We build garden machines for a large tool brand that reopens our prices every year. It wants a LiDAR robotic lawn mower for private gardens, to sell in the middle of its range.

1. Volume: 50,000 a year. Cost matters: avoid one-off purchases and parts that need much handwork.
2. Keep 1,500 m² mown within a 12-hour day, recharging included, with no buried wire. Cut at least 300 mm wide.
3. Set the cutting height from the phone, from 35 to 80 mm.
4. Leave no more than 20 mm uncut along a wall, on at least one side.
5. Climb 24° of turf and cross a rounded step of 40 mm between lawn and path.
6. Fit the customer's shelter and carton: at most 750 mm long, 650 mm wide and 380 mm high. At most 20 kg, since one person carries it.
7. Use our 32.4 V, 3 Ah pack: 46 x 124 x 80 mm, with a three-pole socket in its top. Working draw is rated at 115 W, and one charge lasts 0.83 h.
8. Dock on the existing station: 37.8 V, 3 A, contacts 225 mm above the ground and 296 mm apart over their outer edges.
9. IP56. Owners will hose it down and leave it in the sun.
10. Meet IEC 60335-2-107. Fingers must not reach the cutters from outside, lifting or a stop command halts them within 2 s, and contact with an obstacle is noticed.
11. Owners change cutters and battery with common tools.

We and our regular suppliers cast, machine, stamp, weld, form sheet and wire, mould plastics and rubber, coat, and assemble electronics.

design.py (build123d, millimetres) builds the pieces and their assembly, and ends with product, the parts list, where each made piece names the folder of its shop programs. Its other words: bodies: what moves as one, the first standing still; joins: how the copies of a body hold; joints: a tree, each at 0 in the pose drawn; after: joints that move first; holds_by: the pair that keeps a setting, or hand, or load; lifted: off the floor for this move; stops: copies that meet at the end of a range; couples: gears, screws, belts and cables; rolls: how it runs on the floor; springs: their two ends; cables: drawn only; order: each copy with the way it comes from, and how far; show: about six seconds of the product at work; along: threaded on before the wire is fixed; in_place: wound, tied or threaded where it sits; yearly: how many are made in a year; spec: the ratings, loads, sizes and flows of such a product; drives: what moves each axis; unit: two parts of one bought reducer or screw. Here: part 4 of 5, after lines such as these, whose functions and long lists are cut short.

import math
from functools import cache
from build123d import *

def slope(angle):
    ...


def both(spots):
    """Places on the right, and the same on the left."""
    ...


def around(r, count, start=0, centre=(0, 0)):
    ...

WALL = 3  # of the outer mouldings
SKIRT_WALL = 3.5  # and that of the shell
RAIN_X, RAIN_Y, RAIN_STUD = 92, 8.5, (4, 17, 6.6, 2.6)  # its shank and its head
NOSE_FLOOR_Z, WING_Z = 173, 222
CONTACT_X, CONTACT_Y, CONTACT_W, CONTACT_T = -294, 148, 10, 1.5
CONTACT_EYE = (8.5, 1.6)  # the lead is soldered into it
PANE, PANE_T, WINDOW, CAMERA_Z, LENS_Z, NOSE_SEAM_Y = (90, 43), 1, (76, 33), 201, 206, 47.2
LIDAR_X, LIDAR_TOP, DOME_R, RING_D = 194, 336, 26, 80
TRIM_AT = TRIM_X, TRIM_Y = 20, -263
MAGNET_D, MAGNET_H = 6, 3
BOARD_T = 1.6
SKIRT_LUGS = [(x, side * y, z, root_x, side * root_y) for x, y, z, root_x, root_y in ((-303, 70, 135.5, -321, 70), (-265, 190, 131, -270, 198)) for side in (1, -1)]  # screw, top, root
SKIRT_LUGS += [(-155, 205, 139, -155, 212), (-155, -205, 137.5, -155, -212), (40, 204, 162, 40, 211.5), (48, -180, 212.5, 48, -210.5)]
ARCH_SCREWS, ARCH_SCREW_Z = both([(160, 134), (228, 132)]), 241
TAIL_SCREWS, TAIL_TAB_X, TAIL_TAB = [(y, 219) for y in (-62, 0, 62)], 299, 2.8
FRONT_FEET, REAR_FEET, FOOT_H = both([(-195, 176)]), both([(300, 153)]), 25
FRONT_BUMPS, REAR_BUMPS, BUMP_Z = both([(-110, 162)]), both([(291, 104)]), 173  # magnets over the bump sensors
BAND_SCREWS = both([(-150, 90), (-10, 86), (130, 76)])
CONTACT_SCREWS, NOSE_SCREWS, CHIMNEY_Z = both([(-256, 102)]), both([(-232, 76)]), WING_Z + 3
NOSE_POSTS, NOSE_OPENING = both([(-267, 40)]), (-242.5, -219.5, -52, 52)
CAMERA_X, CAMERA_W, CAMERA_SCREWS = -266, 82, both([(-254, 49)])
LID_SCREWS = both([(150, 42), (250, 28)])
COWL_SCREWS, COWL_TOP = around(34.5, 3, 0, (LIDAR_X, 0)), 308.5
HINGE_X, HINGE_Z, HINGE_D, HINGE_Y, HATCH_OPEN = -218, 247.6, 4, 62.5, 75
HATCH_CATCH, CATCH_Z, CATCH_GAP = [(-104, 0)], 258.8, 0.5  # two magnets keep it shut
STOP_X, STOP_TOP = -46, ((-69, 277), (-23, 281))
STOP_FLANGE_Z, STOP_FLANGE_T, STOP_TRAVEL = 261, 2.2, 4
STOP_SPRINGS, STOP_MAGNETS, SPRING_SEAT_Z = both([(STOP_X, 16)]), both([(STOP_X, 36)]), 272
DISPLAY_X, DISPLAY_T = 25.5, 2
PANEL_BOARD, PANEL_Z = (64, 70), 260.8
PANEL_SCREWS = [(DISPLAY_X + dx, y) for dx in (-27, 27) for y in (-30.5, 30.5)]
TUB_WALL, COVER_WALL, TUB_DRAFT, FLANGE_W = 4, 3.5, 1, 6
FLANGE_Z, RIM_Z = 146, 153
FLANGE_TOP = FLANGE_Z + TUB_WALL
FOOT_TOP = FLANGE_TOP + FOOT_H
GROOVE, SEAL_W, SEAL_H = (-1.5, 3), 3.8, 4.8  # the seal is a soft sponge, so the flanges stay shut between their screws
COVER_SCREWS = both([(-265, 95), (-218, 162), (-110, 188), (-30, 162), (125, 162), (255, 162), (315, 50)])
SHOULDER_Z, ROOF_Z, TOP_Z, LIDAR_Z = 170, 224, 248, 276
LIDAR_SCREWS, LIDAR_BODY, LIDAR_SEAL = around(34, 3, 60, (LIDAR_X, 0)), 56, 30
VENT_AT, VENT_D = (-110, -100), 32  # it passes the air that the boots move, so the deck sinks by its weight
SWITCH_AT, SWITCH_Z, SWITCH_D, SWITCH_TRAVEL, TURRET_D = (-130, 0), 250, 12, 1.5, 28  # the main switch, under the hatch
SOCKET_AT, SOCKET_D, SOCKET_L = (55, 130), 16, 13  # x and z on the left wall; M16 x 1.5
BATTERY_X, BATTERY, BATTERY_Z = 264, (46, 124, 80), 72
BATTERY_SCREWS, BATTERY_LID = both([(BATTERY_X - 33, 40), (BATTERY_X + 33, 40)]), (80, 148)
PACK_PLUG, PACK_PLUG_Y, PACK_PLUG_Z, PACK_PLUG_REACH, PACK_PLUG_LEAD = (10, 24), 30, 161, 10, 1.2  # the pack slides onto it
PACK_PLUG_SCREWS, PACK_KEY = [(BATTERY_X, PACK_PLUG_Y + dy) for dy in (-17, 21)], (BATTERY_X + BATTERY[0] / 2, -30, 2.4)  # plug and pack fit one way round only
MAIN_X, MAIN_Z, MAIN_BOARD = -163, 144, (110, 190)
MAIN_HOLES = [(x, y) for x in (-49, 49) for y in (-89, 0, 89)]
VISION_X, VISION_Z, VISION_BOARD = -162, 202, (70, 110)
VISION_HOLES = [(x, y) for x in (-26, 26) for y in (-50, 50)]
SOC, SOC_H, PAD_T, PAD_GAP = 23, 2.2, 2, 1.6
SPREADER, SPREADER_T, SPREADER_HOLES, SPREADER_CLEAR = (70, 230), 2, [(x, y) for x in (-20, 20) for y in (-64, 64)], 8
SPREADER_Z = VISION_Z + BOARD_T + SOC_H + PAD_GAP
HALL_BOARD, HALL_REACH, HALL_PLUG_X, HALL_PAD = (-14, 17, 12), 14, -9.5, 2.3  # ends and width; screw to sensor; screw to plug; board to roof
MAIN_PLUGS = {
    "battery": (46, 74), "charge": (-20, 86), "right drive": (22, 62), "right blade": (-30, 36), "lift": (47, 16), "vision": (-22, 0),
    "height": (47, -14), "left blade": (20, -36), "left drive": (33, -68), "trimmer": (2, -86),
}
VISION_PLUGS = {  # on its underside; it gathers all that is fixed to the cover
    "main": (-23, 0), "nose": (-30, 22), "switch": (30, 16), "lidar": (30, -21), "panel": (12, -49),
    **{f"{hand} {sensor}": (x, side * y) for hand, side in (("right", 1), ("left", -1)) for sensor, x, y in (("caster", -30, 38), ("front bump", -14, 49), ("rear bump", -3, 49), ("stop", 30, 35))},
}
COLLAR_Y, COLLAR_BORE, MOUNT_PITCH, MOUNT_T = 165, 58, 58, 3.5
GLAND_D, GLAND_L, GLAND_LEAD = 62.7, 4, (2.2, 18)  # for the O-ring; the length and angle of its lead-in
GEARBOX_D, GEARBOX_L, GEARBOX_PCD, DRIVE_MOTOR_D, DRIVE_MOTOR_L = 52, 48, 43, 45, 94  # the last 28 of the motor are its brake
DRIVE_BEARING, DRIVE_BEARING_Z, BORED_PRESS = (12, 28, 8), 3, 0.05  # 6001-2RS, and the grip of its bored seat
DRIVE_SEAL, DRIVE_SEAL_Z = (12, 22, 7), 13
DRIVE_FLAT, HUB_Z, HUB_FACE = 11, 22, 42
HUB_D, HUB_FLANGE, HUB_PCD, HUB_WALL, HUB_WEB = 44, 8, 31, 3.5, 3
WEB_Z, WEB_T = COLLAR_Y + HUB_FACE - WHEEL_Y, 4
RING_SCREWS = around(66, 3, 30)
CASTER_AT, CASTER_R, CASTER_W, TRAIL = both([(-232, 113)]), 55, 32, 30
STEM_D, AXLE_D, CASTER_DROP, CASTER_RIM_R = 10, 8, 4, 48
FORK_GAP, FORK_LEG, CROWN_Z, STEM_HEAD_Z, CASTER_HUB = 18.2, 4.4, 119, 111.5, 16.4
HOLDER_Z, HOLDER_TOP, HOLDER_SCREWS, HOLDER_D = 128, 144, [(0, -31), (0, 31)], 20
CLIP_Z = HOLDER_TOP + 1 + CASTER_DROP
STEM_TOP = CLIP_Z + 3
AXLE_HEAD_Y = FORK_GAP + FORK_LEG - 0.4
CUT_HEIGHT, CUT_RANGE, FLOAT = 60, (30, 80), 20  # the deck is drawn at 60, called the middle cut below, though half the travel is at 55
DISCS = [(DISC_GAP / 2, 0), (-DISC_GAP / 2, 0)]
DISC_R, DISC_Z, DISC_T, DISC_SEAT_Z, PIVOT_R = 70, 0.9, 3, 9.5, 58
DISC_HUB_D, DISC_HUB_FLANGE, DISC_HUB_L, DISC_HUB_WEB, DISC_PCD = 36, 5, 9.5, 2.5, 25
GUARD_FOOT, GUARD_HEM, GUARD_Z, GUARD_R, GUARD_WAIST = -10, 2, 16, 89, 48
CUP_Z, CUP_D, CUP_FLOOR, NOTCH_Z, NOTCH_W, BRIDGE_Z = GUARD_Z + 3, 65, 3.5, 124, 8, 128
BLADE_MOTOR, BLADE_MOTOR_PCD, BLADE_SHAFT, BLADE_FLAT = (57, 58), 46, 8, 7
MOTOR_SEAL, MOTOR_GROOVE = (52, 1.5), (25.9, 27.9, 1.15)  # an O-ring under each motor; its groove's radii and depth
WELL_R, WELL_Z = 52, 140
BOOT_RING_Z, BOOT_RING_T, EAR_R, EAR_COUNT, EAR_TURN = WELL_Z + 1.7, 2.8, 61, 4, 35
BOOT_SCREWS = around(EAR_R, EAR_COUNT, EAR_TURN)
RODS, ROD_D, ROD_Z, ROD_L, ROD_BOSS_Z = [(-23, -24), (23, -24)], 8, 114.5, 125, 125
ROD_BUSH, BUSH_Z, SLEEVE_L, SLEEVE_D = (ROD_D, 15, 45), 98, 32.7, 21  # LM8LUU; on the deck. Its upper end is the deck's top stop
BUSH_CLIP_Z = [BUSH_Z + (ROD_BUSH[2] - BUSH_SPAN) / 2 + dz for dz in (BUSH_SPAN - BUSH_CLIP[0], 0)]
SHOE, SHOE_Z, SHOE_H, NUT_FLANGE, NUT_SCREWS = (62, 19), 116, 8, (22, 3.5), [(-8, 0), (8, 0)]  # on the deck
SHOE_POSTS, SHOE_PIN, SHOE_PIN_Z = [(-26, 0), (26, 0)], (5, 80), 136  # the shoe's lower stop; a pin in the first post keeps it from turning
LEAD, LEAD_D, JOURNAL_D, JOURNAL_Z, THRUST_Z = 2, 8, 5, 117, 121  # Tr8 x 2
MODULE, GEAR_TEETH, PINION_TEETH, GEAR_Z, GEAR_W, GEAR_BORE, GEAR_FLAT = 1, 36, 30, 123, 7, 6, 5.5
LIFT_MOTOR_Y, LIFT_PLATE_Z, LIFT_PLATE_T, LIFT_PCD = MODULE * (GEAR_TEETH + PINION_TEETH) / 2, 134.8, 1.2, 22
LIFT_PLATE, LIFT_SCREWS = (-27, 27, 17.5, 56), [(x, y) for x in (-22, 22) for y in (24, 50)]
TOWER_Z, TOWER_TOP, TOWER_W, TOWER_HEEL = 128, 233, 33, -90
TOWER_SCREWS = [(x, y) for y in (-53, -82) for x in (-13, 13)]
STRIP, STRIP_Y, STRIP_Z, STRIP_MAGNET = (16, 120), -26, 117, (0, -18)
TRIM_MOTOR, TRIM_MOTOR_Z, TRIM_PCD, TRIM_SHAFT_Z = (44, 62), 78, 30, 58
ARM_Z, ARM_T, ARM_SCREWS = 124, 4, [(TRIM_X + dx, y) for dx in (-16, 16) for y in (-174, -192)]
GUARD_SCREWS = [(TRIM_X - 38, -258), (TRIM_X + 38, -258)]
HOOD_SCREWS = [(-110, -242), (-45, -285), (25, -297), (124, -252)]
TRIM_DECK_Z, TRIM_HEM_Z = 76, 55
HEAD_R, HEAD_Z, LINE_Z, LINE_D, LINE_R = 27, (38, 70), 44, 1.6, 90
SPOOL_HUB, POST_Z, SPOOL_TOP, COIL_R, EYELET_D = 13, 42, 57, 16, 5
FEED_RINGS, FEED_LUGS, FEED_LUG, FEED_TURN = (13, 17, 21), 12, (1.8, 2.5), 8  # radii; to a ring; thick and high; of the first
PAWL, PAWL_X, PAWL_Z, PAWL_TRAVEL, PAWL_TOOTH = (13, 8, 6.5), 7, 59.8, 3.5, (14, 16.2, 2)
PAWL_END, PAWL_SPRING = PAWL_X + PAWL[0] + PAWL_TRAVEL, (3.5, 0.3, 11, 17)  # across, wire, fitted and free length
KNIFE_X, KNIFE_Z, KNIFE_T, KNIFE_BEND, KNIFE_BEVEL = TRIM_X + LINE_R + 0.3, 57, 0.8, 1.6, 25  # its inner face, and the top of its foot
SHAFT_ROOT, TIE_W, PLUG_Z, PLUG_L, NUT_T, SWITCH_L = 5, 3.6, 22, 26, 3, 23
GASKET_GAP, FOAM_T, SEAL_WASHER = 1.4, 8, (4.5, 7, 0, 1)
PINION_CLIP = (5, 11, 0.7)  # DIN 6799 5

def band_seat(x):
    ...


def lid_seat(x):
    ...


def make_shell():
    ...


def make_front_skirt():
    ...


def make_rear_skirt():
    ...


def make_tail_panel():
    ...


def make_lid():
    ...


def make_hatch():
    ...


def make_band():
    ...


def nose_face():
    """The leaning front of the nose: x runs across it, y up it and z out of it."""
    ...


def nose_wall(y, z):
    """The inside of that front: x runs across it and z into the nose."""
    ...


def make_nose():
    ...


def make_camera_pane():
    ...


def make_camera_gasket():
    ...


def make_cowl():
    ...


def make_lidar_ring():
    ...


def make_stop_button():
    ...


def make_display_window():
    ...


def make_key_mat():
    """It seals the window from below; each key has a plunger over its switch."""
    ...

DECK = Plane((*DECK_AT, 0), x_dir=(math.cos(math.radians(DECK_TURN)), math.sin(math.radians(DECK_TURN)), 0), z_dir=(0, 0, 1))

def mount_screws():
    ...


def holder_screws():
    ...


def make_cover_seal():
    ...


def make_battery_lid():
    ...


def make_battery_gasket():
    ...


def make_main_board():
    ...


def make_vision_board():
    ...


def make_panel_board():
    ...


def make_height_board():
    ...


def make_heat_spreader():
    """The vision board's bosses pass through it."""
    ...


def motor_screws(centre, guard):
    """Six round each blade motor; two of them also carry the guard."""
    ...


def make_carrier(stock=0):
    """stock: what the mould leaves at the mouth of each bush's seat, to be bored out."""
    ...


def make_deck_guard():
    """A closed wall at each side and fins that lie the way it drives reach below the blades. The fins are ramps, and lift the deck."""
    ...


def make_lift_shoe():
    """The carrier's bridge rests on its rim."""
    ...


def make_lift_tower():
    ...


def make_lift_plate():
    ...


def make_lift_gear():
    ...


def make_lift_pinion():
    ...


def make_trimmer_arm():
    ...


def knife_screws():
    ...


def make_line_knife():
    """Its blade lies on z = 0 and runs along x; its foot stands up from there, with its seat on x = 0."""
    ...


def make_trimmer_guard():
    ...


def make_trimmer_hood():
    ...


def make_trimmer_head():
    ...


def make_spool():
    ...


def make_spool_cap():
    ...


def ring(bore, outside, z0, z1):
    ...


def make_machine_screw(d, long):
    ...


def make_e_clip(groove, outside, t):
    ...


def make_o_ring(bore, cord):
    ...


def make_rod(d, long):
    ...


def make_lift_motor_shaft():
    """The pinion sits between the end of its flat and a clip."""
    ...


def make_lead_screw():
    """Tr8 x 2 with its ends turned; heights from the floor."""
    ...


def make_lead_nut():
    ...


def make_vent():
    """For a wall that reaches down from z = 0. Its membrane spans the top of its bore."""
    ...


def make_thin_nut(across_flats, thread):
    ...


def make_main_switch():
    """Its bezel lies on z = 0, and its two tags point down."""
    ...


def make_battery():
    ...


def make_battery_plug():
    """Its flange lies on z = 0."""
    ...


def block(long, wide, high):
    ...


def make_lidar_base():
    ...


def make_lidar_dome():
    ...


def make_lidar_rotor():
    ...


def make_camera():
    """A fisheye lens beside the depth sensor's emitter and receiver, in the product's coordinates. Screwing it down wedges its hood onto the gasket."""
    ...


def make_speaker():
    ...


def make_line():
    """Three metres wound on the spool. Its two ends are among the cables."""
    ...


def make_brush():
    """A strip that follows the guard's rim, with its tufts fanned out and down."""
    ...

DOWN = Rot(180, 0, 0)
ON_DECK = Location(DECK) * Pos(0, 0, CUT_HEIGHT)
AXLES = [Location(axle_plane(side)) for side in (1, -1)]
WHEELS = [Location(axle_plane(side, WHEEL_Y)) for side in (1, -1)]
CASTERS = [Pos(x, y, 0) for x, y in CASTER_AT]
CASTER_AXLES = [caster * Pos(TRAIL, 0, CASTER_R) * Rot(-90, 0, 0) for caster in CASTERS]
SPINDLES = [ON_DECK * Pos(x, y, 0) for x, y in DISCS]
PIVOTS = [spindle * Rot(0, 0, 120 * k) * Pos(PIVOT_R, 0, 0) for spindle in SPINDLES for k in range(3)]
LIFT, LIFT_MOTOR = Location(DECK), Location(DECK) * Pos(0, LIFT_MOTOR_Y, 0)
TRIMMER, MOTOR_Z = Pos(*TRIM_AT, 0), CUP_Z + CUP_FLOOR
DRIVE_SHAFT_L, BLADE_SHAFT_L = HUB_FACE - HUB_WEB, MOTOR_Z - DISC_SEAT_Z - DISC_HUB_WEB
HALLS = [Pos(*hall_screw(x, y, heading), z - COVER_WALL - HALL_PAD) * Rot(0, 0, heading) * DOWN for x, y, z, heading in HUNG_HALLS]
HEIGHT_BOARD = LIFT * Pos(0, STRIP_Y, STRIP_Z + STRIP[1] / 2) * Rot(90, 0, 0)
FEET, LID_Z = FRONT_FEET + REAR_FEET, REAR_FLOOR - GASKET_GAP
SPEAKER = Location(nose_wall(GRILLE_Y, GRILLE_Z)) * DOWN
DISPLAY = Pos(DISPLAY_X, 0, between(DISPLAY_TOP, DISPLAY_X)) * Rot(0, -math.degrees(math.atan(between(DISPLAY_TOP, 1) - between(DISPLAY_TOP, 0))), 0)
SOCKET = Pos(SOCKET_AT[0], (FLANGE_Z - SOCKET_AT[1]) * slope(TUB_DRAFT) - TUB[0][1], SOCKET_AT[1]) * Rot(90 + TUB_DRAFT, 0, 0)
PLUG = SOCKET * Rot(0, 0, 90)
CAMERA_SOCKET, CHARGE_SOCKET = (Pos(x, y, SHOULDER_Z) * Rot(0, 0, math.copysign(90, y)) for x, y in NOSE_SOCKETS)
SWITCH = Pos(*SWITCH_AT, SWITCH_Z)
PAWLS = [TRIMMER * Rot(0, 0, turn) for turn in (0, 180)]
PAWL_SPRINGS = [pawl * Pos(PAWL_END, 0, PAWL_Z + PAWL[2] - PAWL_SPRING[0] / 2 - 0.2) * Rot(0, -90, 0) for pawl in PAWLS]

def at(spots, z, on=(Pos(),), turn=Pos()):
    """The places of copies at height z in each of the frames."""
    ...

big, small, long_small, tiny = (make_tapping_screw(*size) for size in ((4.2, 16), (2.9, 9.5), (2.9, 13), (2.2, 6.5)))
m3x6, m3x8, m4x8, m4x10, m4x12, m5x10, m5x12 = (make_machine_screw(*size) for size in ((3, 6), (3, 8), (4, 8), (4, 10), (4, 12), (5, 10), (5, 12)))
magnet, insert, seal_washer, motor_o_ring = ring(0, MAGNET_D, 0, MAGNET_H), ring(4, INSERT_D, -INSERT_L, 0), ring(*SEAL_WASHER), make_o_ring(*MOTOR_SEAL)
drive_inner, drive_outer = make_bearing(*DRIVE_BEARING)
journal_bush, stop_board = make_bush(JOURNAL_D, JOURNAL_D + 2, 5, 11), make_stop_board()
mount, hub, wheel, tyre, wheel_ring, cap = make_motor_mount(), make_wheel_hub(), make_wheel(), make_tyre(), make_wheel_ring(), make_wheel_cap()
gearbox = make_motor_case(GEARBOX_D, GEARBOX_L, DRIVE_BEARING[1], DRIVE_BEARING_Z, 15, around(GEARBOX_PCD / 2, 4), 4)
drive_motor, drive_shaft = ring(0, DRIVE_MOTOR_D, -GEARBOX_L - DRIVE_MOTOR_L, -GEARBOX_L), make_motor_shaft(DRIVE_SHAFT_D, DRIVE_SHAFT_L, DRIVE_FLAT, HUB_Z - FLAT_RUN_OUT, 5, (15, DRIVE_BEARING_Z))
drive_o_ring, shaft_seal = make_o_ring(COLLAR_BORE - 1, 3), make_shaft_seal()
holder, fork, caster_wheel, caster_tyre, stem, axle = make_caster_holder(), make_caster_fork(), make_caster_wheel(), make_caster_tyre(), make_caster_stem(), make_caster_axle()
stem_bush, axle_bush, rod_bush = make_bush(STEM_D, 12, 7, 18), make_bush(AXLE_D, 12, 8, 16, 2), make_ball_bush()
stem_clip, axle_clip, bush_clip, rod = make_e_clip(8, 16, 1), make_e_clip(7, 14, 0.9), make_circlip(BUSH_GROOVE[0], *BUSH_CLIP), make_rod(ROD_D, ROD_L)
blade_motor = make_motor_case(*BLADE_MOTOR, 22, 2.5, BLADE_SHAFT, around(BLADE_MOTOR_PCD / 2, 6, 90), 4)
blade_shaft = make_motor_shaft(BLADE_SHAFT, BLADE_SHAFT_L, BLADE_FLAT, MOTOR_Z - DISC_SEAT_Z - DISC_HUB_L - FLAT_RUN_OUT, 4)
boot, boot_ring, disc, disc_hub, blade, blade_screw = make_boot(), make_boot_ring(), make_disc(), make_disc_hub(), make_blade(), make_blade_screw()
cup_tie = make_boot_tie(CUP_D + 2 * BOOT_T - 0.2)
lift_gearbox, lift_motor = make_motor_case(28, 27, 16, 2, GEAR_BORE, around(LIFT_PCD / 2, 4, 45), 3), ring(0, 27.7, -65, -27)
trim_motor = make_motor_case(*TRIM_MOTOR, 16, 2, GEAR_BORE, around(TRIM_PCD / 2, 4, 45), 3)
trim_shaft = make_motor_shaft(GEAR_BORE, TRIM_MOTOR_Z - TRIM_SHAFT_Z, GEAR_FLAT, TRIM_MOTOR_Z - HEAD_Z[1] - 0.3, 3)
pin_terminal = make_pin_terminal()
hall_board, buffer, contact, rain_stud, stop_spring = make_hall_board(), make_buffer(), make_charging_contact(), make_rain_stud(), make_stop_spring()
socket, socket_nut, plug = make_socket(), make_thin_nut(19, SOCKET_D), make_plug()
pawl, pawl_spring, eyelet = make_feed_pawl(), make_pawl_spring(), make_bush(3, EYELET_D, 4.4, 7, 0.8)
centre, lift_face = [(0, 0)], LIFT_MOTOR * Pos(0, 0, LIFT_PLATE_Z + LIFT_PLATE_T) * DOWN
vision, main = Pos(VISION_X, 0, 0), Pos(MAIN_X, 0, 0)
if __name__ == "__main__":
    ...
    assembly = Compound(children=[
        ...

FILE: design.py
        Pos(0, 0, (FLANGE_TOP + RIM_Z - SEAL_H) / 2) * make_cover_seal(),  # Cover seal-1
        *[place * big for place in at(COVER_SCREWS, RIM_Z + TUB_WALL)],  # Cover screw
        Pos(*VENT_AT, ROOF_Z) * make_vent(),  # Vent-1
        SOCKET * socket,  # Trimmer socket-1
        SOCKET * Pos(0, 0, -TUB_WALL - NUT_T) * socket_nut,  # Socket nut-1
        PLUG * plug,  # Trimmer plug-1
        CAMERA_SOCKET * socket,  # Camera socket-1
        CAMERA_SOCKET * Pos(0, 0, -COVER_WALL - NUT_T) * socket_nut,  # Camera socket nut-1
        CAMERA_SOCKET * plug,  # Camera plug-1
        CHARGE_SOCKET * socket,  # Charge socket-1
        CHARGE_SOCKET * Pos(0, 0, -COVER_WALL - NUT_T) * socket_nut,  # Charge socket nut-1
        CHARGE_SOCKET * plug,  # Charge plug-1
        SWITCH * make_main_switch(),  # Main switch-1
        SWITCH * ring(0, 9, -1, 1.8),  # Main switch button-1
        SWITCH * Pos(0, 0, -COVER_WALL - NUT_T) * make_thin_nut(14, SWITCH_D),  # Switch nut-1
        Pos(BATTERY_X, 0, BATTERY_Z) * make_battery(),  # Battery-1
        Pos(BATTERY_X, 0, PACK_PLUG_Z) * make_battery_plug(),  # Battery plug-1
        *[place * small for place in at(PACK_PLUG_SCREWS, PACK_PLUG_Z + 2.5)],  # Battery plug screw
        Pos(BATTERY_X, 0, LID_Z) * block(BATTERY[0] - 10, BATTERY[1] - 14, FOAM_T),  # Battery pad-1
        Pos(BATTERY_X, 0, LID_Z) * make_battery_gasket(),  # Battery gasket-1
        Pos(BATTERY_X, 0, LID_Z) * make_battery_lid(),  # Battery lid-1
        *[place * big for place in at(BATTERY_SCREWS, LID_Z - WALL, turn=DOWN)],  # Battery screw
        Pos(MAIN_X, 0, MAIN_Z) * make_main_board(),  # Main board-1
        *[place * small for place in at(MAIN_HOLES, MAIN_Z + BOARD_T, [main])],  # Main board screw
        Pos(VISION_X, 0, VISION_Z) * make_vision_board(),  # Vision board-1
        Pos(VISION_X, 0, VISION_Z + BOARD_T) * block(SOC, SOC, SOC_H),  # Processor-1
        Pos(VISION_X, 0, VISION_Z + BOARD_T + SOC_H) * block(SOC, SOC, PAD_T),  # Thermal pad-1
        Pos(VISION_X, 0, SPREADER_Z) * make_heat_spreader(),  # Heat spreader-1
        *[place * small for place in at(VISION_HOLES, VISION_Z, [vision], DOWN)],  # Vision board screw
        *[place * small for place in at(SPREADER_HOLES, SPREADER_Z, [vision], DOWN)],  # Spreader screw
        Pos(DISPLAY_X, 0, PANEL_Z) * make_panel_board(),  # Panel board-1
        *[place * small for place in at(PANEL_SCREWS, PANEL_Z + BOARD_T)],  # Panel screw
        DISPLAY * make_display_window(),  # Display window-1
        DISPLAY * make_key_mat(),  # Key mat-1
        *[place * hall_board for place in HALLS[:6]],  # Hall board
        *[place * stop_board for place in HALLS[6:]],  # Stop board
        *[place * tiny for place in at(centre, BOARD_T, HALLS)],  # Hall screw
        Pos(LIDAR_X, 0, LIDAR_Z) * make_lidar_base(),  # LiDAR base-1
        Pos(LIDAR_X, 0, LIDAR_TOP - DOME_R) * make_lidar_dome(),  # LiDAR dome-1
        Pos(LIDAR_X, 0, LIDAR_TOP - DOME_R) * make_lidar_rotor(),  # LiDAR rotor-1
        Pos(LIDAR_X, 0, LIDAR_Z - 0.78) * make_o_ring(LIDAR_SEAL, 2),  # LiDAR O-ring-1
        *[place * small for place in at(LIDAR_SCREWS, LIDAR_Z + WALL)],  # LiDAR screw
        *[place * mount for place in AXLES],  # Motor mount
        *[place * gearbox for place in AXLES],  # Drive gearbox
        *[place * drive_motor for place in AXLES],  # Drive motor
        *[place * drive_shaft for place in AXLES],  # Drive shaft
        *[place * drive_inner for place in at(centre, DRIVE_BEARING_Z, AXLES)],  # Drive bearing inner ring
        *[place * drive_outer for place in at(centre, DRIVE_BEARING_Z, AXLES)],  # Drive bearing outer ring
        *[place * shaft_seal for place in at(centre, DRIVE_SEAL_Z + DRIVE_SEAL[2], AXLES, DOWN)],  # Shaft seal
        *[place * drive_o_ring for place in at(centre, -GLAND_LEAD[0] - GLAND_L / 2, AXLES)],  # Drive O-ring
        *[place * seal_washer for place in at(around(GEARBOX_PCD / 2, 4), MOUNT_T, AXLES)],  # Gearbox screw seal
        *[place * m4x10 for place in at(around(GEARBOX_PCD / 2, 4), MOUNT_T + SEAL_WASHER[3], AXLES)],  # Gearbox screw
        *[place * big for place in at(mount_screws(), MOUNT_T, AXLES)],  # Mount screw
        *[place * hub for place in at(centre, HUB_FACE, AXLES, DOWN)],  # Wheel hub
        *[place * m5x12 for place in at(centre, HUB_FACE, AXLES)],  # Hub screw
        *[place * wheel for place in WHEELS],  # Wheel
        *[place * tyre for place in WHEELS],  # Tyre
        *[place * wheel_ring for place in WHEELS],  # Wheel ring
        *[place * small for place in at(RING_SCREWS, WEB_Z + 0.5, WHEELS, DOWN)],  # Ring screw
        *[place * m5x10 for place in at(around(HUB_PCD / 2, 3), WEB_Z + WEB_T, WHEELS)],  # Wheel screw
        *[place * cap for place in WHEELS],  # Wheel cap
        *[place * holder for place in CASTERS],  # Caster holder
        *[place * big for place in at(holder_screws(), HOLDER_Z, turn=DOWN)],  # Holder screw
        *[place * stem_bush for caster in CASTERS for place in (caster * Pos(0, 0, HOLDER_Z) * DOWN, caster * Pos(0, 0, HOLDER_TOP))],  # Stem bush
        *[place * fork for place in CASTERS],  # Caster fork
        *[place * stem for place in at(CASTER_AT, STEM_HEAD_Z)],  # Caster stem
        *[place * stem_clip for place in at(CASTER_AT, CLIP_Z)],  # Stem clip
        *[place * magnet for place in at(CASTER_AT, STEM_TOP)],  # Caster magnet
        *[place * caster_wheel for place in CASTER_AXLES],  # Caster wheel
        *[place * caster_tyre for place in CASTER_AXLES],  # Caster tyre
        *[place * turn * Pos(0, 0, CASTER_HUB) * axle_bush for place in CASTER_AXLES for turn in (Pos(), DOWN)],  # Axle bush
        *[place * axle for place in at(centre, -AXLE_HEAD_Y, CASTER_AXLES)],  # Caster axle
        *[place * axle_clip for place in at(centre, AXLE_HEAD_Y + 0.2, CASTER_AXLES)],  # Axle clip
        *[place * rod for place in at(RODS, ROD_Z, [LIFT])],  # Guide rod
        LIFT * Pos(*SHOE_POSTS[0], SHOE_PIN_Z) * make_rod(*SHOE_PIN),  # Shoe pin-1
        LIFT * Pos(0, 0, THRUST_Z) * journal_bush,  # Thrust bush-1
        LIFT * make_lead_screw(),  # Lead screw-1
        LIFT * Pos(0, 0, GEAR_Z) * make_lift_gear(),  # Lift gear-1
        LIFT * Pos(0, 0, GEAR_Z - 1) * ring(5.3, 10, 0, 1),  # Gear washer-1
        ON_DECK * Pos(0, 0, SHOE_Z) * make_lead_nut(),  # Lead nut-1
        ON_DECK * Pos(0, 0, SHOE_Z) * make_lift_shoe(),  # Lift shoe-1
        *[place * small for place in at(NUT_SCREWS, SHOE_Z - NUT_FLANGE[1], [ON_DECK], DOWN)],  # Nut screw
        LIFT * Pos(0, 0, LIFT_PLATE_Z) * make_lift_plate(),  # Lift plate-1
        lift_face * lift_gearbox,  # Lift gearbox-1
        lift_face * lift_motor,  # Lift motor-1
        lift_face * make_lift_motor_shaft(),  # Lift motor shaft-1
        LIFT_MOTOR * Pos(0, 0, GEAR_Z) * make_lift_pinion(),  # Lift pinion-1
        LIFT_MOTOR * Pos(0, 0, GEAR_Z) * DOWN * make_e_clip(*PINION_CLIP),  # Pinion clip-1
        *[place * m3x6 for place in at(around(LIFT_PCD / 2, 4, 45), LIFT_PLATE_Z, [LIFT_MOTOR], DOWN)],  # Lift motor screw
        *[place * small for place in at(LIFT_SCREWS, LIFT_PLATE_Z + LIFT_PLATE_T, [LIFT])],  # Lift plate screw
        HEIGHT_BOARD * make_height_board(),  # Height board-1
        LIFT * make_lift_tower(),  # Lift tower-1
        LIFT * Pos(0, 0, TOWER_TOP) * DOWN * journal_bush,  # Tower bush-1
        *[place * big for place in at(TOWER_SCREWS, TOWER_Z + TUB_WALL, [LIFT])],  # Tower screw
        ON_DECK * make_carrier(),  # Carrier-1
        *[place * rod_bush for place in at(RODS, BUSH_Z, [ON_DECK])],  # Rod bush
        *[place * bush_clip for z in BUSH_CLIP_Z for place in at(RODS, z, [ON_DECK])],  # Bush clip
        ON_DECK * Pos(*STRIP_MAGNET, BRIDGE_Z + 1) * magnet,  # Height magnet-1
        *[place * motor_o_ring for place in at(centre, MOTOR_Z - MOTOR_GROOVE[2] / 2, SPINDLES)],  # Motor O-ring
        *[place * blade_motor for place in at(centre, MOTOR_Z, SPINDLES, DOWN)],  # Blade motor
        *[place * blade_shaft for place in at(centre, MOTOR_Z, SPINDLES, DOWN)],  # Blade motor shaft
        *[place * m4x10 for place in at(motor_screws((0, 0), False), CUP_Z, SPINDLES, DOWN)],  # Blade motor screw
        *[place * boot for place in at(centre, CUP_Z, SPINDLES)],  # Boot
        *[place * cup_tie for place in at(centre, CUP_Z + 1.5, SPINDLES)],  # Cup tie
        *[place * boot_ring for place in at(DISCS, BOOT_RING_Z, [LIFT])],  # Boot ring
        *[place * small for place in at(BOOT_SCREWS, BOOT_RING_T, at(DISCS, BOOT_RING_Z, [LIFT]))],  # Boot screw
        ON_DECK * make_deck_guard(),  # Deck guard-1
        *[place * m4x12 for place in at(motor_screws((0, 0), True), GUARD_Z, SPINDLES, DOWN)],  # Deck guard screw
        *[place * disc_hub for place in at(centre, DISC_SEAT_Z, SPINDLES)],  # Disc hub
        *[place * m4x10 for place in at(centre, DISC_SEAT_Z, SPINDLES, DOWN)],  # Spindle screw
        *[place * disc for place in SPINDLES],  # Disc
        *[place * m4x8 for place in at(around(DISC_PCD / 2, 3), DISC_SEAT_Z - DISC_T, SPINDLES, DOWN)],  # Disc screw
        *[place * insert for place in at(centre, DISC_Z, PIVOTS, DOWN)],  # Disc insert
        *[place * blade for place in PIVOTS],  # Blade
        *[place * blade_screw for place in at(centre, DISC_Z, PIVOTS, DOWN)],  # Blade screw
        Pos() * make_shell(),  # Shell-1
        Pos() * make_front_skirt(),  # Front skirt-1
        Pos() * make_rear_skirt(),  # Rear skirt-1
        Pos() * make_tail_panel(),  # Tail panel-1
        *[Pos(x, y, z - SKIRT_WALL) * DOWN * big for x, y, z, *_ in SKIRT_LUGS],  # Skirt screw
        *[place * big for place in at(ARCH_SCREWS, ARCH_SCREW_Z - SKIRT_WALL, turn=DOWN)],  # Arch screw
        *[Pos(TAIL_TAB_X - TAIL_TAB, y, z) * Rot(0, -90, 0) * long_small for y, z in TAIL_SCREWS],  # Tail screw
        *[place * magnet for place in at(FRONT_BUMPS + REAR_BUMPS, BUMP_Z)],  # Bump magnet
        *[place * insert for place in at(FEET, FOOT_TOP, turn=DOWN)],  # Foot insert
        *[place * buffer for place in at(FEET, FLANGE_TOP)],  # Shell foot
        *[place * m4x8 for place in at(FEET, FLANGE_Z, turn=DOWN)],  # Foot screw
        Pos() * make_lid(),  # Lid-1
        Pos() * make_hatch(),  # Hatch-1
        Pos() * make_band(),  # Band-1
        *[place * magnet for z in (CATCH_Z, CATCH_Z - CATCH_GAP - MAGNET_H) for place in at(HATCH_CATCH, z)],  # Hatch magnet
        *[Pos(x, y, band_seat(x) - WALL) * DOWN * long_small for x, y in BAND_SCREWS],  # Band screw
        *[Pos(x, y, lid_seat(x)) * big for x, y in LID_SCREWS],  # Lid screw
        Pos() * make_stop_button(),  # Stop button-1
        *[place * magnet for place in at(STOP_MAGNETS, TOP_Z + STOP_TRAVEL)],  # Stop magnet
        *[place * stop_spring for place in at(STOP_SPRINGS, TOP_Z)],  # Stop spring
        *[place * rain_stud for place in at(both([(RAIN_X, RAIN_Y)]), lid_seat(RAIN_X))],  # Rain stud
        *[place * pin_terminal for place in at(both([(RAIN_X, RAIN_Y)]), lid_seat(RAIN_X) - RAIN_STUD[1])],  # Rain terminal
        Pos() * make_nose(),  # Nose-1
        Location(nose_face()) * Pos(0, 0, -PANE_T - 0.1) * make_camera_pane(),  # Camera pane-1
        Location(nose_wall(0, CAMERA_Z)) * make_camera_gasket(),  # Camera gasket-1
        Pos() * make_camera(),  # Camera-1
        *[place * small for place in at(CAMERA_SCREWS, NOSE_FLOOR_Z + WALL + 10.5)],  # Camera screw
        SPEAKER * make_speaker(),  # Speaker-1
        Pos(*CONTACT_SCREWS[0], CHIMNEY_Z) * contact,  # Charging contact-1
        Pos(*CONTACT_SCREWS[1], CHIMNEY_Z + CONTACT_T) * DOWN * contact,  # Charging contact-2
        *[place * long_small for place in at(CONTACT_SCREWS + NOSE_SCREWS, WING_Z, turn=DOWN)],  # Nose screw
        *[place * big for place in at(NOSE_POSTS, RIM_Z, turn=DOWN)],  # Post screw
        Pos() * make_cowl(),  # Cowl-1
        *[place * small for place in at(COWL_SCREWS, COWL_TOP)],  # Cowl screw
        Pos(LIDAR_X, 0, COWL_TOP) * make_lidar_ring(),  # LiDAR ring-1
        Pos() * make_trimmer_arm(),  # Trimmer arm-1
        *[place * big for place in at(ARM_SCREWS, ARM_Z, turn=DOWN)],  # Arm screw
        TRIMMER * Pos(0, 0, TRIM_MOTOR_Z) * DOWN * trim_motor,  # Trimmer motor-1
        TRIMMER * Pos(0, 0, TRIM_MOTOR_Z) * DOWN * trim_shaft,  # Trimmer motor shaft-1
        *[place * m3x8 for place in at(around(TRIM_PCD / 2, 4, 45), TRIM_MOTOR_Z - 3.5, [TRIMMER], DOWN)],  # Trimmer motor screw
        TRIMMER * make_trimmer_head(),  # Trimmer head-1
        TRIMMER * Pos(0, 0, TRIM_SHAFT_Z - 3) * DOWN * make_machine_screw(3, 10),  # Head screw-1
        *[place * Pos(PAWL_END + 0.45, 0, LINE_Z) * Rot(0, -90, 0) * eyelet for place in PAWLS],  # Eyelet
        *[place * pawl for place in PAWLS],  # Feed pawl
        *[place * pawl_spring for place in PAWL_SPRINGS],  # Pawl spring
        TRIMMER * make_spool(),  # Spool-1
        TRIMMER * make_line(),  # Trimmer line-1
        TRIMMER * make_spool_cap(),  # Spool cap-1
        Pos() * make_trimmer_guard(),  # Trimmer guard-1
        *[place * big for place in at(GUARD_SCREWS, ARM_Z - 3.5, turn=DOWN)],  # Trimmer guard screw
        Pos(KNIFE_X, TRIM_Y, KNIFE_Z) * Rot(0, 90, 0) * make_line_knife(),  # Line knife-1
        *[place * small for place in at(knife_screws(), KNIFE_Z - KNIFE_T, turn=DOWN)],  # Knife screw
        Pos() * make_brush(),  # Brush-1
        Pos() * make_trimmer_hood(),  # Trimmer hood-1
        *[place * long_small for place in at(HOOD_SCREWS, TRIM_DECK_Z - WALL, turn=DOWN)],  # Hood screw
    ])


def copies(name, *numbers):
    """copies("Screw", 4) are Screw-1 to Screw-4; copies("Screw", 5, 8) are Screw-5 to Screw-8."""
    first, last = (1, *numbers)[-2:]
    return [f"{name}-{k}" for k in range(first, last + 1)]


def share(name, count, k):
    """The copies of the k-th of several like units that have count each."""
    return copies(name, (k - 1) * count + 1, k * count)


def spot(place, x=0, y=0, z=0):
    return [round(v, 2) for v in (place * Pos(x, y, z)).position]


def made(material, finish, *names, **more):
    return {name: {"folder": name.lower().replace(" ", "_"), "material": material, "finish": finish, **more} for name in names}


def bought(what, *names, **more):
    return {name: {"bought": what, **more} for name in names}

def tapped(spots, d, z0, z1, male=False, pitch=None):
    return [{"male": male, "d": d, "pitch": pitch or {3: 0.5, 4: 0.7, 5: 0.8}[d], "from": [round(x, 3), round(y, 3), z0], "to": [round(x, 3), round(y, 3), z1]} for x, y in spots]


def put(what, way=(0, 0, 1), travel=60, **more):
    return {"put": [what] if isinstance(what, str) else what, "from": [round(v, 4) for v in way], "travel": travel, **more}


def group(name, *steps):
    return {"group": name, "steps": list(steps)}


def cable(d, finish, *corners, deck=()):
    """Straight runs between the corners, rounded to a little over three diameters. deck: its first points, which ride on the deck."""
    points = [Vector(*p) for p in corners]
    ways = [(b - a).normalized() for a, b in zip(points, points[1:])]
    through = [("deck", Vector(*p), way) for p, way in deck] + [("chassis", points[0], ways[0])]
    for p, come, go in zip(points[1:-1], ways, ways[1:]):
        reach = 3.3 * d * slope(come.get_angle(go) / 2)
        through += [("chassis", p - come * reach, come), ("chassis", p + go * reach, go)] if reach > 0.01 else []
    through.append(("chassis", points[-1], ways[-1]))
    return {"d": d, "finish": finish, "through": [[body, [round(v, 2) for v in p], [round(v, 3) for v in way]] for body, p, way in through]}


def main_plug(name, z, dy=0):
    """The last two corners of a cable that comes down from height z into a plug of the main board."""
    x, y = MAIN_PLUGS[name]
    return (MAIN_X + x, y + dy, z), (MAIN_X + x, y + dy, MAIN_Z + BOARD_T)


def vision_plug(name, z, dy=0):
    x, y = VISION_PLUGS[name]
    return (VISION_X + x, y + dy, z), (VISION_X + x, y + dy, VISION_Z)


def hall_plug(k, rise=13):
    return spot(HALLS[k], HALL_PLUG_X, 0, BOARD_T), spot(HALLS[k], HALL_PLUG_X, 0, BOARD_T + rise)


def out_of_cup(spindle, bend=17):
    """From a blade motor up its cup and out through the notch."""
    up, out = Vector(0, 0, 1), DECK.y_dir
    return [(spot(spindle, z=MOTOR_Z + BLADE_MOTOR[1]), up), (spot(spindle, z=NOTCH_Z - bend), up), (spot(spindle, 0, bend, NOTCH_Z), out), (spot(spindle, 0, CUP_D / 2 + 4, NOTCH_Z), out)]


def into_plug(socket, reach, dy=0, dz=0):
    """The last two corners of a lead that goes into one of the nose's plugs."""
    return spot(socket, PLUG_L + reach, dy, PLUG_Z + dz), spot(socket, PLUG_L, dy, PLUG_Z + dz)


def contact_eye(side, z=CHIMNEY_Z):
    x, y = CONTACT_SCREWS[0]
    return x + CONTACT_EYE[0], side * y, z


def line_end(way):
    """One end of the trimmer's line: off the coil on a tangent, and out through an eyelet."""
    (x, y), = around(way * COIL_R, 1, 45)
    off, out = [round(way * v, 3) for v in Vector(1, -1).normalized()], [way, 0, 0]
    return {"d": LINE_D, "finish": NYLON, "through": [["spool", spot(TRIMMER, x, y, LINE_Z), off], *(["trimmer", spot(TRIMMER, way * r, 0, LINE_Z), out] for r in (PAWL_END - 0.5, LINE_R))]}


def under_top(y):
    """Forward under the cover's top, past the lift."""
    return (15, y, TOP_Z - 11), (-50, y, TOP_Z - 11)


SIDES = ((1, "right", 1), (2, "left", -1))
FEED_STEP = round(FEED_TURN + 180 / FEED_LUGS - math.degrees(math.asin((FEED_LUG[0] + PAWL_TOOTH[2]) / 2 / (PAWL_TOOTH[0] + PAWL_TRAVEL))), 1)
UP, UNDER, POLES = (0, 0, 1), (0, 0, -1), ("red rubber", "black rubber")
SOCKET_WAY = Plane(SOCKET).z_dir
WHITE, DARK, BLACK, GREY, NYLON = "#eeeef0 plastic", "#35363a plastic", "#141416 plastic", "#55575c plastic", "#d9dde0 plastic"
DRIVE_UNIT = "brushless planetary gear motor 52 mm, 36 V 40 W, 65:1, 5 N m at 35 to 61 rpm, with Hall sensors and a spring-shut brake, 0.1 N m, 24 V 4 W"
BLADE_UNIT = "brushless motor 57 mm, 36 V 60 W, 3000 rpm, 0.19 N m, two sealed 608 bearings"
TRIM_UNIT = "brushless motor 44 mm with built-in driver, 36 V 70 W, 8500 rpm, 0.08 N m, sealed"
LIFT_UNIT = "brushed planetary gear motor 28 mm with leads, 27:1, 12 V 0.7 A, 220 rpm, 0.2 N m"
LEAD_UNIT = "lead screw Tr8 x 2, 121 long with ends turned to 4.85, and flange nut"
LIDAR_UNIT = "dome LiDAR with brushless scanner motor, 360 x 50 degrees, 60 m, 12 V 5 W"
SOCKET_UNIT = "M12 push-pull panel socket, 4 pins, 4 A, IP67, with its seal and nut"
CAMERA_SOCKET_UNIT = "M12 push-pull panel socket, 8 pins, 2 A, IP67, with its seal and nut"
SWITCH_UNIT = "panel push button 12 mm, latching, flush, 48 V 2 A, IP67, with its seal and nut"
SOCKET_BODY = {"material": "brass", "finish": "nickel", "grams": 20, "threads": tapped([(0, 0)], SOCKET_D, 0, -SOCKET_L, True, 1.5)}
SOCKET_NUT = {"material": "brass", "finish": "nickel", "grams": 2.8, "threads": tapped([(0, 0)], SOCKET_D, 0, NUT_T, pitch=1.5)}

product = {
    "name": "LiDAR robotic lawn mower",
    "yearly": 50000,
    "pieces": {
        **made("PP-GF30", BLACK, "Tub", "Battery lid", "Deck guard", "Wheel", "Caster wheel"),
        **made("PC-ABS", BLACK, "Cover", "Band", "Nose"),
        **made("ASA", WHITE, "Shell", "Tail panel", "Lid", "Hatch", "Wheel ring"),
        **made("ASA", DARK, "Front skirt", "Rear skirt", "Cowl", "Trimmer hood"),
        **made("PC-ABS", "#d81e2c plastic", "Stop button"),
        **made("PC-ABS", "#c8cacd paint", "LiDAR ring"),
        **made("PC", "#1b1c20 plastic", "Display window"),
        **made("PC", "clear", "Camera pane"),
        **made("PA6-GF30", BLACK, "Motor mount", "Caster holder", "Caster fork", "Carrier", "Boot ring", "Disc", "Lift shoe", "Lift tower", "Trimmer arm", "Trimmer guard", "Trimmer head"),
        **made("PP", BLACK, "Wheel cap", "Spool", "Spool cap"),
        **made("acetal (POM)", "white plastic", "Lift gear", "Lift pinion", "Feed pawl"),
        **made("TPE", "black rubber", "Tyre", "Caster tyre"),
        **made("TPU", "#1b1c20 rubber", "Key mat"),
        **made("rubber EPDM", "black rubber", "Boot"),
        **made("foam", "black foam", "Battery gasket", "Camera gasket"),  # closed-cell EPDM
        **made("foam", "grey foam", "Cover seal"),  # soft closed-cell silicone sponge
        **made("sintered steel", "zinc steel", "Wheel hub", threads=tapped(around(HUB_PCD / 2, 3), 5, 0, HUB_FLANGE)),
        **made("sintered steel", "zinc steel", "Disc hub", threads=tapped(around(DISC_PCD / 2, 3), 4, 0, DISC_HUB_FLANGE)),
        **made("cold-heading steel C10C", "zinc steel", "Caster stem", "Caster axle"),
        **made("stainless steel 304", "stainless steel", "Rain stud", "Stop spring", "Pawl spring"),
        **made("stainless steel 420", "stainless steel", "Blade", "Line knife"),
        **made("brass C260", "nickel", "Charging contact"),
        **made("galvanised steel DX51D", "zinc steel", "Lift plate"),
        **made("aluminium 5052-H32", "black anodised aluminium", "Heat spreader"),
        **made("FR4", "green", "Main board", "Vision board", "Panel board", "Hall board", "Stop board", "Height board"),
        **bought("TAPPING 4.2x16", "Cover screw", "Battery screw", "Mount screw", "Holder screw", "Tower screw", "Skirt screw", "Arch screw", "Lid screw", "Post screw", "Arm screw", "Trimmer guard screw"),
        **bought("TAPPING 2.9x9.5", "Main board screw", "Vision board screw", "Spreader screw", "Panel screw", "Battery plug screw", "LiDAR screw", "Ring screw", "Nut screw", "Lift plate screw", "Boot screw", "Camera screw", "Cowl screw", "Knife screw"),
        **bought("TAPPING 2.9x13", "Tail screw", "Band screw", "Nose screw", "Hood screw"),
        **bought("TAPPING 2.2x6.5", "Hall screw"),
        **bought("ISO7045 M3x6 with locking patch", "Lift motor screw"),
        **bought("ISO7045 M3x8 with locking patch", "Trimmer motor screw"),
        **bought("ISO7045 M3x10 with locking patch", "Head screw"),
        **bought("ISO7045 M4x8 with locking patch", "Disc screw", "Foot screw"),
        **bought("ISO7045 M4x10 with locking patch", "Gearbox screw", "Blade motor screw", "Spindle screw"),
        **bought("ISO7045 M4x12 with locking patch", "Deck guard screw"),
        **bought("ISO7045 M5x10 with locking patch", "Wheel screw"),
        **bought("ISO7045 M5x12 with locking patch", "Hub screw"),
        **bought("bonded seal M4, 4.5 x 7 x 1, nitrile", "Gearbox screw seal", material="zinc steel with an nbr lip", finish="zinc steel", grams=0.15),
        **bought("mower blade shoulder screw M4 x 7 with locking patch, stainless", "Blade screw", material="stainless steel 304", finish="stainless steel", grams=2, threads=tapped([(0, 0)], 4, 0, -7, True)),
        **bought("INSERT M4x8", "Disc insert", "Foot insert"),
        **bought("MAGNET 6x3", "Caster magnet", "Height magnet", "Bump magnet", "Stop magnet", "Hatch magnet"),
        **bought("DIN6799 8", "Stem clip"),
        **bought("DIN6799 7", "Axle clip"),
        **bought("DIN6799 5", "Pinion clip"),
        **bought("ISO7089 M5", "Gear washer"),
        **bought("ISO2338 5x80", "Shoe pin"),
        **bought("hardened linear shaft 8 h6 x 125", "Guide rod", material="hardened shaft steel", finish="ground steel", grams=49),
        **bought("linear ball bush 8 x 15 x 45, long, 431 N", "Rod bush", material="bearing steel 100Cr6", finish="ground steel", grams=31),
        **bought("shaft circlip DIN 471 15 x 1, groove 14.3 x 1.1", "Bush clip", material="spring steel", finish="blackened spring steel", grams=0.7, flexible=True),
        **bought("ORING 57x3", "Drive O-ring"),
        **bought("ORING 52x1.5", "Motor O-ring"),
        **bought("ORING 30x2", "LiDAR O-ring"),
        **bought("BEARING 6001", "Drive bearing inner ring", "Drive bearing outer ring"),  # the sealed type, 2RS
        **bought("rotary shaft seal 12 x 22 x 7, type AS, nbr", "Shaft seal", material="rubber", finish="black rubber", grams=4.1),
        **bought("flanged plain bush 10 x 12 x 7, flange 18, plastic", "Stem bush", material="filled pa6 with solid lubricant", finish=GREY, grams=0.56),
        **bought("flanged plain bush 5 x 7 x 5, flange 11, plastic", "Tower bush", "Thrust bush", material="filled pa6 with solid lubricant", finish=GREY, grams=0.2),
        **bought("flanged sintered bush 8 x 12 x 8, flange 16 x 2", "Axle bush", material="sintered bronze SINT-A50, oil-soaked", finish="bronze", grams=4.5),
        **bought("cable tie 3.6 x 300, nylon, 180 N", "Cup tie", material="PA6", finish=BLACK, grams=1.2, flexible=True),
        **bought("push-on spring clip terminal for a 4 mm pin, crimped to its lead", "Rain terminal", material="brass", finish="tin", grams=0.4, flexible=True),
        **bought("push-in membrane vent for a 32 mm hole, IP67, 16 l/min at 12 mbar", "Vent", material="silicone", finish="grey rubber", grams=3.8),
        **bought("rubber buffer mount 15 x 25 M4, stud and tapped hole", "Shell foot", material="rubber", finish="black rubber", grams=9.5, threads=tapped([(0, 0)], 4, 0, 6) + tapped([(0, 0)], 4, FOOT_H, FOOT_H + 7.5, True)),
        **bought(SOCKET_UNIT, "Trimmer socket", "Charge socket", **SOCKET_BODY),
        **bought(CAMERA_SOCKET_UNIT, "Camera socket", **SOCKET_BODY),
        **bought(SOCKET_UNIT, "Socket nut", "Charge socket nut", **SOCKET_NUT),
        **bought(CAMERA_SOCKET_UNIT, "Camera socket nut", **SOCKET_NUT),
        **bought("M12 push-pull angled cable plug, 4 pins, 4 A, IP67", "Trimmer plug", "Charge plug", material="PA6", finish=BLACK, grams=20),
        **bought("M12 push-pull angled cable plug, 8 pins, 2 A, IP67", "Camera plug", material="PA6", finish=BLACK, grams=20),
        **bought(SWITCH_UNIT, "Main switch", material="stainless steel 304", finish="stainless steel", grams=5, threads=tapped([(0, 0)], SWITCH_D, 0, -12, True, 0.75)),
        **bought(SWITCH_UNIT, "Main switch button", material="stainless steel 304", finish="stainless steel", grams=0.8),
        **bought(SWITCH_UNIT, "Switch nut", material="brass", finish="nickel", grams=1.1, threads=tapped([(0, 0)], SWITCH_D, 0, NUT_T, pitch=0.75)),
        **bought("lithium-ion battery pack 32.4 V 3 Ah, nine 21700 cells, with protection board and thermistor", "Battery", material="PC-ABS", finish="blue plastic", grams=800),
        **bought("blade connector for a battery pack, flanged, 3 poles, 15 A", "Battery plug", material="PA6", finish=BLACK, grams=9),
        **bought("self-adhesive foam pad 110 x 36 x 8", "Battery pad", material="foam", finish="dark grey foam", grams=3),
        **bought("processor module, 8 cores, 10 TOPS, with memory and radio, 5 W", "Processor", material="epoxy", finish=BLACK, grams=4),
        **bought("self-adhesive acrylic thermal pad 23 x 23 x 2, 3 W/mK", "Thermal pad", material="acrylic rubber", finish="grey rubber", grams=3.2),
        **bought(LIDAR_UNIT, "LiDAR base", material="aluminium", finish=BLACK, grams=190),
        **bought(LIDAR_UNIT, "LiDAR dome", material="PC", finish="#0a0b10 paint", grams=8),
        **bought(LIDAR_UNIT, "LiDAR rotor", material="aluminium", finish="chrome", grams=16),
        **bought("sealed camera module with fisheye lens and time-of-flight depth sensor, IP67, 5 V 2 W", "Camera", material="aluminium", finish=BLACK, grams=90),
        **bought("waterproof loudspeaker 28 x 5, 8 ohm, 0.5 W", "Speaker", material="zinc steel", finish="black", grams=5.5),
        **bought(DRIVE_UNIT, "Drive gearbox", material="steel", finish="steel", grams=520, threads=tapped(around(GEARBOX_PCD / 2, 4), 4, 0, -8.8)),
        **bought(DRIVE_UNIT, "Drive motor", material="steel", finish="black paint", grams=550),
        **bought(DRIVE_UNIT, "Drive shaft", material="hardened shaft steel", finish="steel", grams=39, threads=tapped([(0, 0)], 5, DRIVE_SHAFT_L, DRIVE_SHAFT_L - 15)),
        **bought(BLADE_UNIT, "Blade motor", material="steel", finish="black paint", grams=645, threads=tapped(around(BLADE_MOTOR_PCD / 2, 6, 90), 4, 0, -8.8)),
        **bought(BLADE_UNIT, "Blade motor shaft", material="hardened shaft steel", finish="steel", grams=4.7, threads=tapped([(0, 0)], 4, BLADE_SHAFT_L, BLADE_SHAFT_L - 12)),
        **bought(TRIM_UNIT, "Trimmer motor", material="steel", finish="black paint", grams=415, threads=tapped(around(TRIM_PCD / 2, 4, 45), 3, 0, -6.6)),
        **bought(TRIM_UNIT, "Trimmer motor shaft", material="hardened shaft steel", finish="steel", grams=4.5, threads=tapped([(0, 0)], 3, TRIM_MOTOR_Z - TRIM_SHAFT_Z, TRIM_MOTOR_Z - TRIM_SHAFT_Z - 9)),
        **bought(LIFT_UNIT, "Lift gearbox", material="steel and zinc", finish="steel", grams=70, threads=tapped(around(LIFT_PCD / 2, 4, 45), 3, 0, -6.6)),
        **bought(LIFT_UNIT, "Lift motor", material="zinc steel", finish="zinc steel", grams=85),
        **bought(LIFT_UNIT, "Lift motor shaft", material="steel C45", finish="steel", grams=5.3),
        **bought(LEAD_UNIT, "Lead screw", material="stainless steel 304", finish="stainless steel", grams=36),
        **bought(LEAD_UNIT, "Lead nut", material="brass", finish="brass", grams=12),
        **bought("nylon trimmer line 1.6 mm, 3 m", "Trimmer line", material="PA6", finish=NYLON, grams=7),
        **bought("trimmer line eyelet 3 x 5 x 4.4, flange 7", "Eyelet", material="brass", finish="nickel", grams=0.6),
        **bought("strip brush 330 long, nylon bristles 45 long", "Brush", material="PA6", finish="#1b1b1d plastic", grams=55),
    },
    "bodies": {
        "chassis": ["Tub-1"],
        **{f"{hand} wheel": [f"{name}-{k}" for name in ("Drive shaft", "Drive bearing inner ring", "Wheel hub", "Hub screw", "Wheel", "Tyre", "Wheel ring", "Wheel cap")] + share("Ring screw", 3, k) + share("Wheel screw", 3, k) for k, hand, _ in SIDES},
        **{f"{hand} caster": [f"{name}-{k}" for name in ("Caster fork", "Caster stem", "Stem clip", "Caster magnet", "Caster axle", "Axle clip")] for k, hand, _ in SIDES},
        **{f"{hand} caster wheel": [f"Caster wheel-{k}", f"Caster tyre-{k}", *share("Axle bush", 2, k)] for k, hand, _ in SIDES},
        "lift pinion": ["Lift motor shaft-1", "Lift pinion-1", "Pinion clip-1"],
        "lead screw": ["Lead screw-1", "Lift gear-1", "Gear washer-1"],
        "shoe": ["Lift shoe-1", "Lead nut-1", *copies("Nut screw", 2)],
        "deck": ["Carrier-1", "Height magnet-1", "Deck guard-1", *copies("Rod bush", 2), *copies("Bush clip", 4), *copies("Motor O-ring", 2), *copies("Blade motor", 2), *copies("Blade motor screw", 8), *copies("Deck guard screw", 4), *copies("Cup tie", 2)],
        **{f"{hand} disc": [f"{name}-{k}" for name in ("Blade motor shaft", "Disc hub", "Spindle screw", "Disc")] + share("Disc screw", 3, k) + share("Disc insert", 3, k) + share("Blade screw", 3, k) for k, hand, _ in SIDES},
        **{f"blade {k}": [f"Blade-{k}"] for k in range(1, 7)},
        "trimmer": ["Trimmer motor shaft-1", "Trimmer head-1", "Head screw-1", "Spool cap-1", *copies("Eyelet", 2), *copies("Pawl spring", 2)],
        "spool": ["Spool-1", "Trimmer line-1"],
        **{f"pawl {k}": [f"Feed pawl-{k}"] for k in (1, 2)},
        "lidar rotor": ["LiDAR rotor-1"],
        "stop button": ["Stop button-1", *copies("Stop magnet", 2)],
        "hatch": ["Hatch-1", "Hatch magnet-1"],
        "main switch": ["Main switch button-1"],
    },
    "joins": [
        *[[f"{a}-{k}", f"{b}-{k}", how] for k in (1, 2) for a, b, how in (
            ("Drive bearing outer ring", "Motor mount", "press"), ("Shaft seal", "Motor mount", "press"),
            ("Drive bearing inner ring", "Drive shaft", "glue"),  # with a retaining compound for bearings, which cures once the gearbox is screwed on
            ("Drive O-ring", "Motor mount", "press"),  # it is stretched over the spigot
            ("Tyre", "Wheel", "overmould"), ("Caster tyre", "Caster wheel", "overmould"), ("Wheel cap", "Wheel", "snap"), ("Caster stem", "Caster fork", "press"), ("Caster magnet", "Caster stem", "glue"),
        )],
        *[[bush, f"Caster holder-{k}", "press"] for k in (1, 2) for bush in share("Stem bush", 2, k)],
        *[[bush, f"Caster wheel-{k}", "press"] for k in (1, 2) for bush in share("Axle bush", 2, k)],
        *[[insert, f"Disc-{k}", "press"] for k in (1, 2) for insert in share("Disc insert", 3, k)],  # knurled and melted in, as are the feet's inserts
        *[[copy, "Carrier-1", "press"] for copy in copies("Rod bush", 2)],
        *[[copy, "Tub-1", "press"] for copy in ("Guide rod-1", "Shoe pin-1", "Thrust bush-1")],
        *[[f"{name}-{k}", "Shell-1" if k < 3 else "Rear skirt-1", how] for name, how in (("Foot insert", "press"), ("Bump magnet", "glue")) for k in range(1, 5)],
        *[[copy, "Stop button-1", "glue"] for copy in copies("Stop magnet", 2)],
        *[[copy, "Lid-1", "press"] for copy in copies("Rain stud", 2)],
        *[[f"Rain terminal-{k}", f"Rain stud-{k}", "clamp"] for k in (1, 2)],
        ["Vent-1", "Cover-1", "press"], *[[copy, "Trimmer head-1", "press"] for copy in copies("Eyelet", 2)],
        ["Lift gear-1", "Lead screw-1", "press"], ["Lift pinion-1", "Lift motor shaft-1", "press"], ["Tower bush-1", "Lift tower-1", "press"],
        ["Processor-1", "Vision board-1", "solder"], ["Display window-1", "Cover-1", "glue"], ["Battery pad-1", "Battery-1", "glue"], ["Thermal pad-1", "Processor-1", "glue"],
        ["Camera pane-1", "Nose-1", "glue"], ["Camera gasket-1", "Nose-1", "glue"], ["Speaker-1", "Nose-1", "glue"], ["Height magnet-1", "Carrier-1", "glue"], ["Key mat-1", "Display window-1", "glue"],
        ["Hatch magnet-1", "Hatch-1", "glue"], ["Hatch magnet-2", "Band-1", "glue"], ["Spool cap-1", "Trimmer head-1", "snap"], ["Trimmer line-1", "Spool-1", "linked"],
        ["LiDAR ring-1", "Cowl-1", "glue"],  # it is taped on, and peels off to bare the cowl's screws
        *[[f"{name} plug-1", f"{name} socket-1", "press"] for name in ("Trimmer", "Camera", "Charge")],  # each latches, and lets go when its sleeve is pulled
    ],
    "joints": [
        *[{"name": f"{hand} wheel", "type": "hinge", "on": "chassis", "moves": f"{hand} wheel", "at": spot(AXLES[k - 1]), "axis": [0, -1, 0]} for k, hand, _ in SIDES],
        *[{"name": f"{hand} caster", "type": "turn-slide", "on": "chassis", "moves": f"{hand} caster", "at": [*CASTER_AT[k - 1], HOLDER_Z], "axis": [0, 0, 1], "range": [-CASTER_DROP, 0], "holds_by": "load", "lifted": True} for k, hand, _ in SIDES],
        *[{"name": f"{hand} caster wheel", "type": "hinge", "on": f"{hand} caster", "moves": f"{hand} caster wheel", "at": spot(CASTER_AXLES[k - 1]), "axis": [0, -1, 0]} for k, hand, _ in SIDES],
        {"name": "cutting height", "type": "slide", "on": "chassis", "moves": "shoe", "at": spot(ON_DECK, z=SHOE_Z), "axis": [0, 0, 1], "range": [z - CUT_HEIGHT for z in CUT_RANGE]},
        {"name": "lead screw", "type": "hinge", "on": "chassis", "moves": "lead screw", "at": spot(LIFT, z=GEAR_Z), "axis": [0, 0, 1]},
        {"name": "lift motor", "type": "hinge", "on": "chassis", "moves": "lift pinion", "at": spot(LIFT_MOTOR, z=GEAR_Z), "axis": [0, 0, 1]},
        {"name": "float", "type": "slide", "on": "shoe", "moves": "deck", "at": spot(ON_DECK, z=BRIDGE_Z), "axis": [0, 0, 1], "range": [0, FLOAT], "holds_by": "load"},  # at any cut it can rise to the tower; this is its range at the middle one
        *[{"name": f"{hand} disc", "type": "hinge", "on": "deck", "moves": f"{hand} disc", "at": spot(SPINDLES[k - 1], z=MOTOR_Z), "axis": [0, 0, 1]} for k, hand, _ in SIDES],
        *[{"name": f"blade {k + 1}", "type": "hinge", "on": f"{SIDES[k // 3][1]} disc", "moves": f"blade {k + 1}", "at": spot(pivot), "axis": [0, 0, 1]} for k, pivot in enumerate(PIVOTS)],
        {"name": "trimmer", "type": "hinge", "on": "chassis", "moves": "trimmer", "at": [*TRIM_AT, TRIM_MOTOR_Z], "axis": [0, 0, 1]},
        *[{"name": f"pawl {k}", "type": "slide", "on": "trimmer", "moves": f"pawl {k}", "at": spot(PAWLS[k - 1], PAWL_X, 0, PAWL_Z), "axis": [way, 0, 0], "range": [0, PAWL_TRAVEL]} for k, _, way in SIDES],
        {"name": "line feed", "type": "hinge", "on": "trimmer", "moves": "spool", "at": [*TRIM_AT, LINE_Z], "axis": [0, 0, -1], "range": [0, FEED_STEP], "after": {"pawl 1": PAWL_TRAVEL, "pawl 2": PAWL_TRAVEL}, "holds_by": "load"},
        {"name": "lidar", "type": "hinge", "on": "chassis", "moves": "lidar rotor", "at": [LIDAR_X, 0, LIDAR_TOP - DOME_R], "axis": [0, 0, 1]},
        {"name": "stop button", "type": "slide", "on": "chassis", "moves": "stop button", "at": [STOP_X, 0, STOP_FLANGE_Z], "axis": [0, 0, -1], "range": [0, STOP_TRAVEL]},
        {"name": "hatch", "type": "hinge", "on": "chassis", "moves": "hatch", "at": [HINGE_X, 0, HINGE_Z], "axis": [0, -1, 0], "range": [0, HATCH_OPEN], "holds_by": "hand"},  # a hand holds it open, and its magnets hold it shut
        {"name": "main switch", "type": "slide", "on": "chassis", "moves": "main switch", "at": spot(SWITCH), "axis": [0, 0, -1], "range": [0, SWITCH_TRAVEL], "after": {"hatch": HATCH_OPEN}},
    ],
    "stops": [
        {"joint": "cutting height", "at": CUT_RANGE[0] - CUT_HEIGHT, "between": ["Lift shoe-1", "Tub-1"]},
        {"joint": "cutting height", "at": CUT_RANGE[1] - CUT_HEIGHT, "between": ["Rod bush-1", "Lift tower-1"]},
        {"joint": "float", "at": 0, "between": ["Carrier-1", "Lift shoe-1"]},
        {"joint": "float", "at": FLOAT, "between": ["Rod bush-1", "Lift tower-1"]},
        {"joint": "stop button", "at": 0, "between": ["Stop button-1", "Lid-1"]},
        {"joint": "stop button", "at": STOP_TRAVEL, "between": ["Stop button-1", "Cover-1"]},
        *[{"joint": f"pawl {k}", "at": end, "between": [f"Feed pawl-{k}", "Trimmer head-1"]} for k in (1, 2) for end in (0, PAWL_TRAVEL)],
        {"joint": "line feed", "at": FEED_STEP, "between": ["Spool-1", "Feed pawl-1"]},
        {"joint": "hatch", "at": 0, "between": ["Hatch-1", "Band-1"]},
        {"joint": "hatch", "at": HATCH_OPEN, "between": ["Hatch-1", "Band-1"]},
    ],
    "couples": [
        {"follows": "lead screw", "drive": "cutting height", "ratio": -360 / LEAD, "between": ["Lead screw-1", "Lead nut-1"], "unit": True},
        {"follows": "lift motor", "drive": "lead screw", "ratio": -GEAR_TEETH / PINION_TEETH, "between": ["Lift pinion-1", "Lift gear-1"]},
    ],
    "springs": [
        *[{"copy": f"Stop spring-{k + 1}", "from": ["chassis", [x, y, TOP_Z]], "to": ["stop button", [x, y, SPRING_SEAT_Z]]} for k, (x, y) in enumerate(STOP_SPRINGS)],
        *[{"copy": f"Pawl spring-{k + 1}", "from": ["trimmer", spot(place)], "to": [f"pawl {k + 1}", spot(place, z=PAWL_SPRING[2])]} for k, place in enumerate(PAWL_SPRINGS)],
        # The boots are bellows, not springs: they are at rest at the middle cut, and follow the deck with about 5 N at its ends
        *[{"copy": f"Boot-{k + 1}", "from": ["deck", spot(ON_DECK, x, y, CUP_Z)], "to": ["chassis", spot(LIFT, x, y, WELL_Z)]} for k, (x, y) in enumerate(DISCS)],
    ],
    "rolls": {"along": [-1, 0, 0], "wheels": [[f"{hand} wheel", f"Tyre-{k}"] for k, hand, _ in SIDES] + [[f"{hand} caster wheel", f"Caster tyre-{k}"] for k, hand, _ in SIDES]},
    "drives": [
        *[{"joint": f"{hand} wheel", "by": [f"Drive gearbox-{k}", f"Drive shaft-{k}"], "rated": 5, "peak": 8, "speed": 365} for k, hand, _ in SIDES],
        *[{"joint": f"{hand} disc", "by": [f"Blade motor-{k}", f"Blade motor shaft-{k}"], "rated": 0.16, "peak": 0.2, "speed": 18000} for k, hand, _ in SIDES],
        {"joint": "cutting height", "by": ["Lift gearbox-1", "Lift motor shaft-1"], "rated": 80, "peak": 120, "speed": 5},
        {"joint": "trimmer", "by": ["Trimmer motor-1", "Trimmer motor shaft-1"], "rated": 0.06, "peak": 0.08, "speed": 51000},
        {"joint": "lidar", "by": ["LiDAR base-1", "LiDAR rotor-1"], "rated": 0.002, "peak": 0.005, "speed": 3600},
    ],
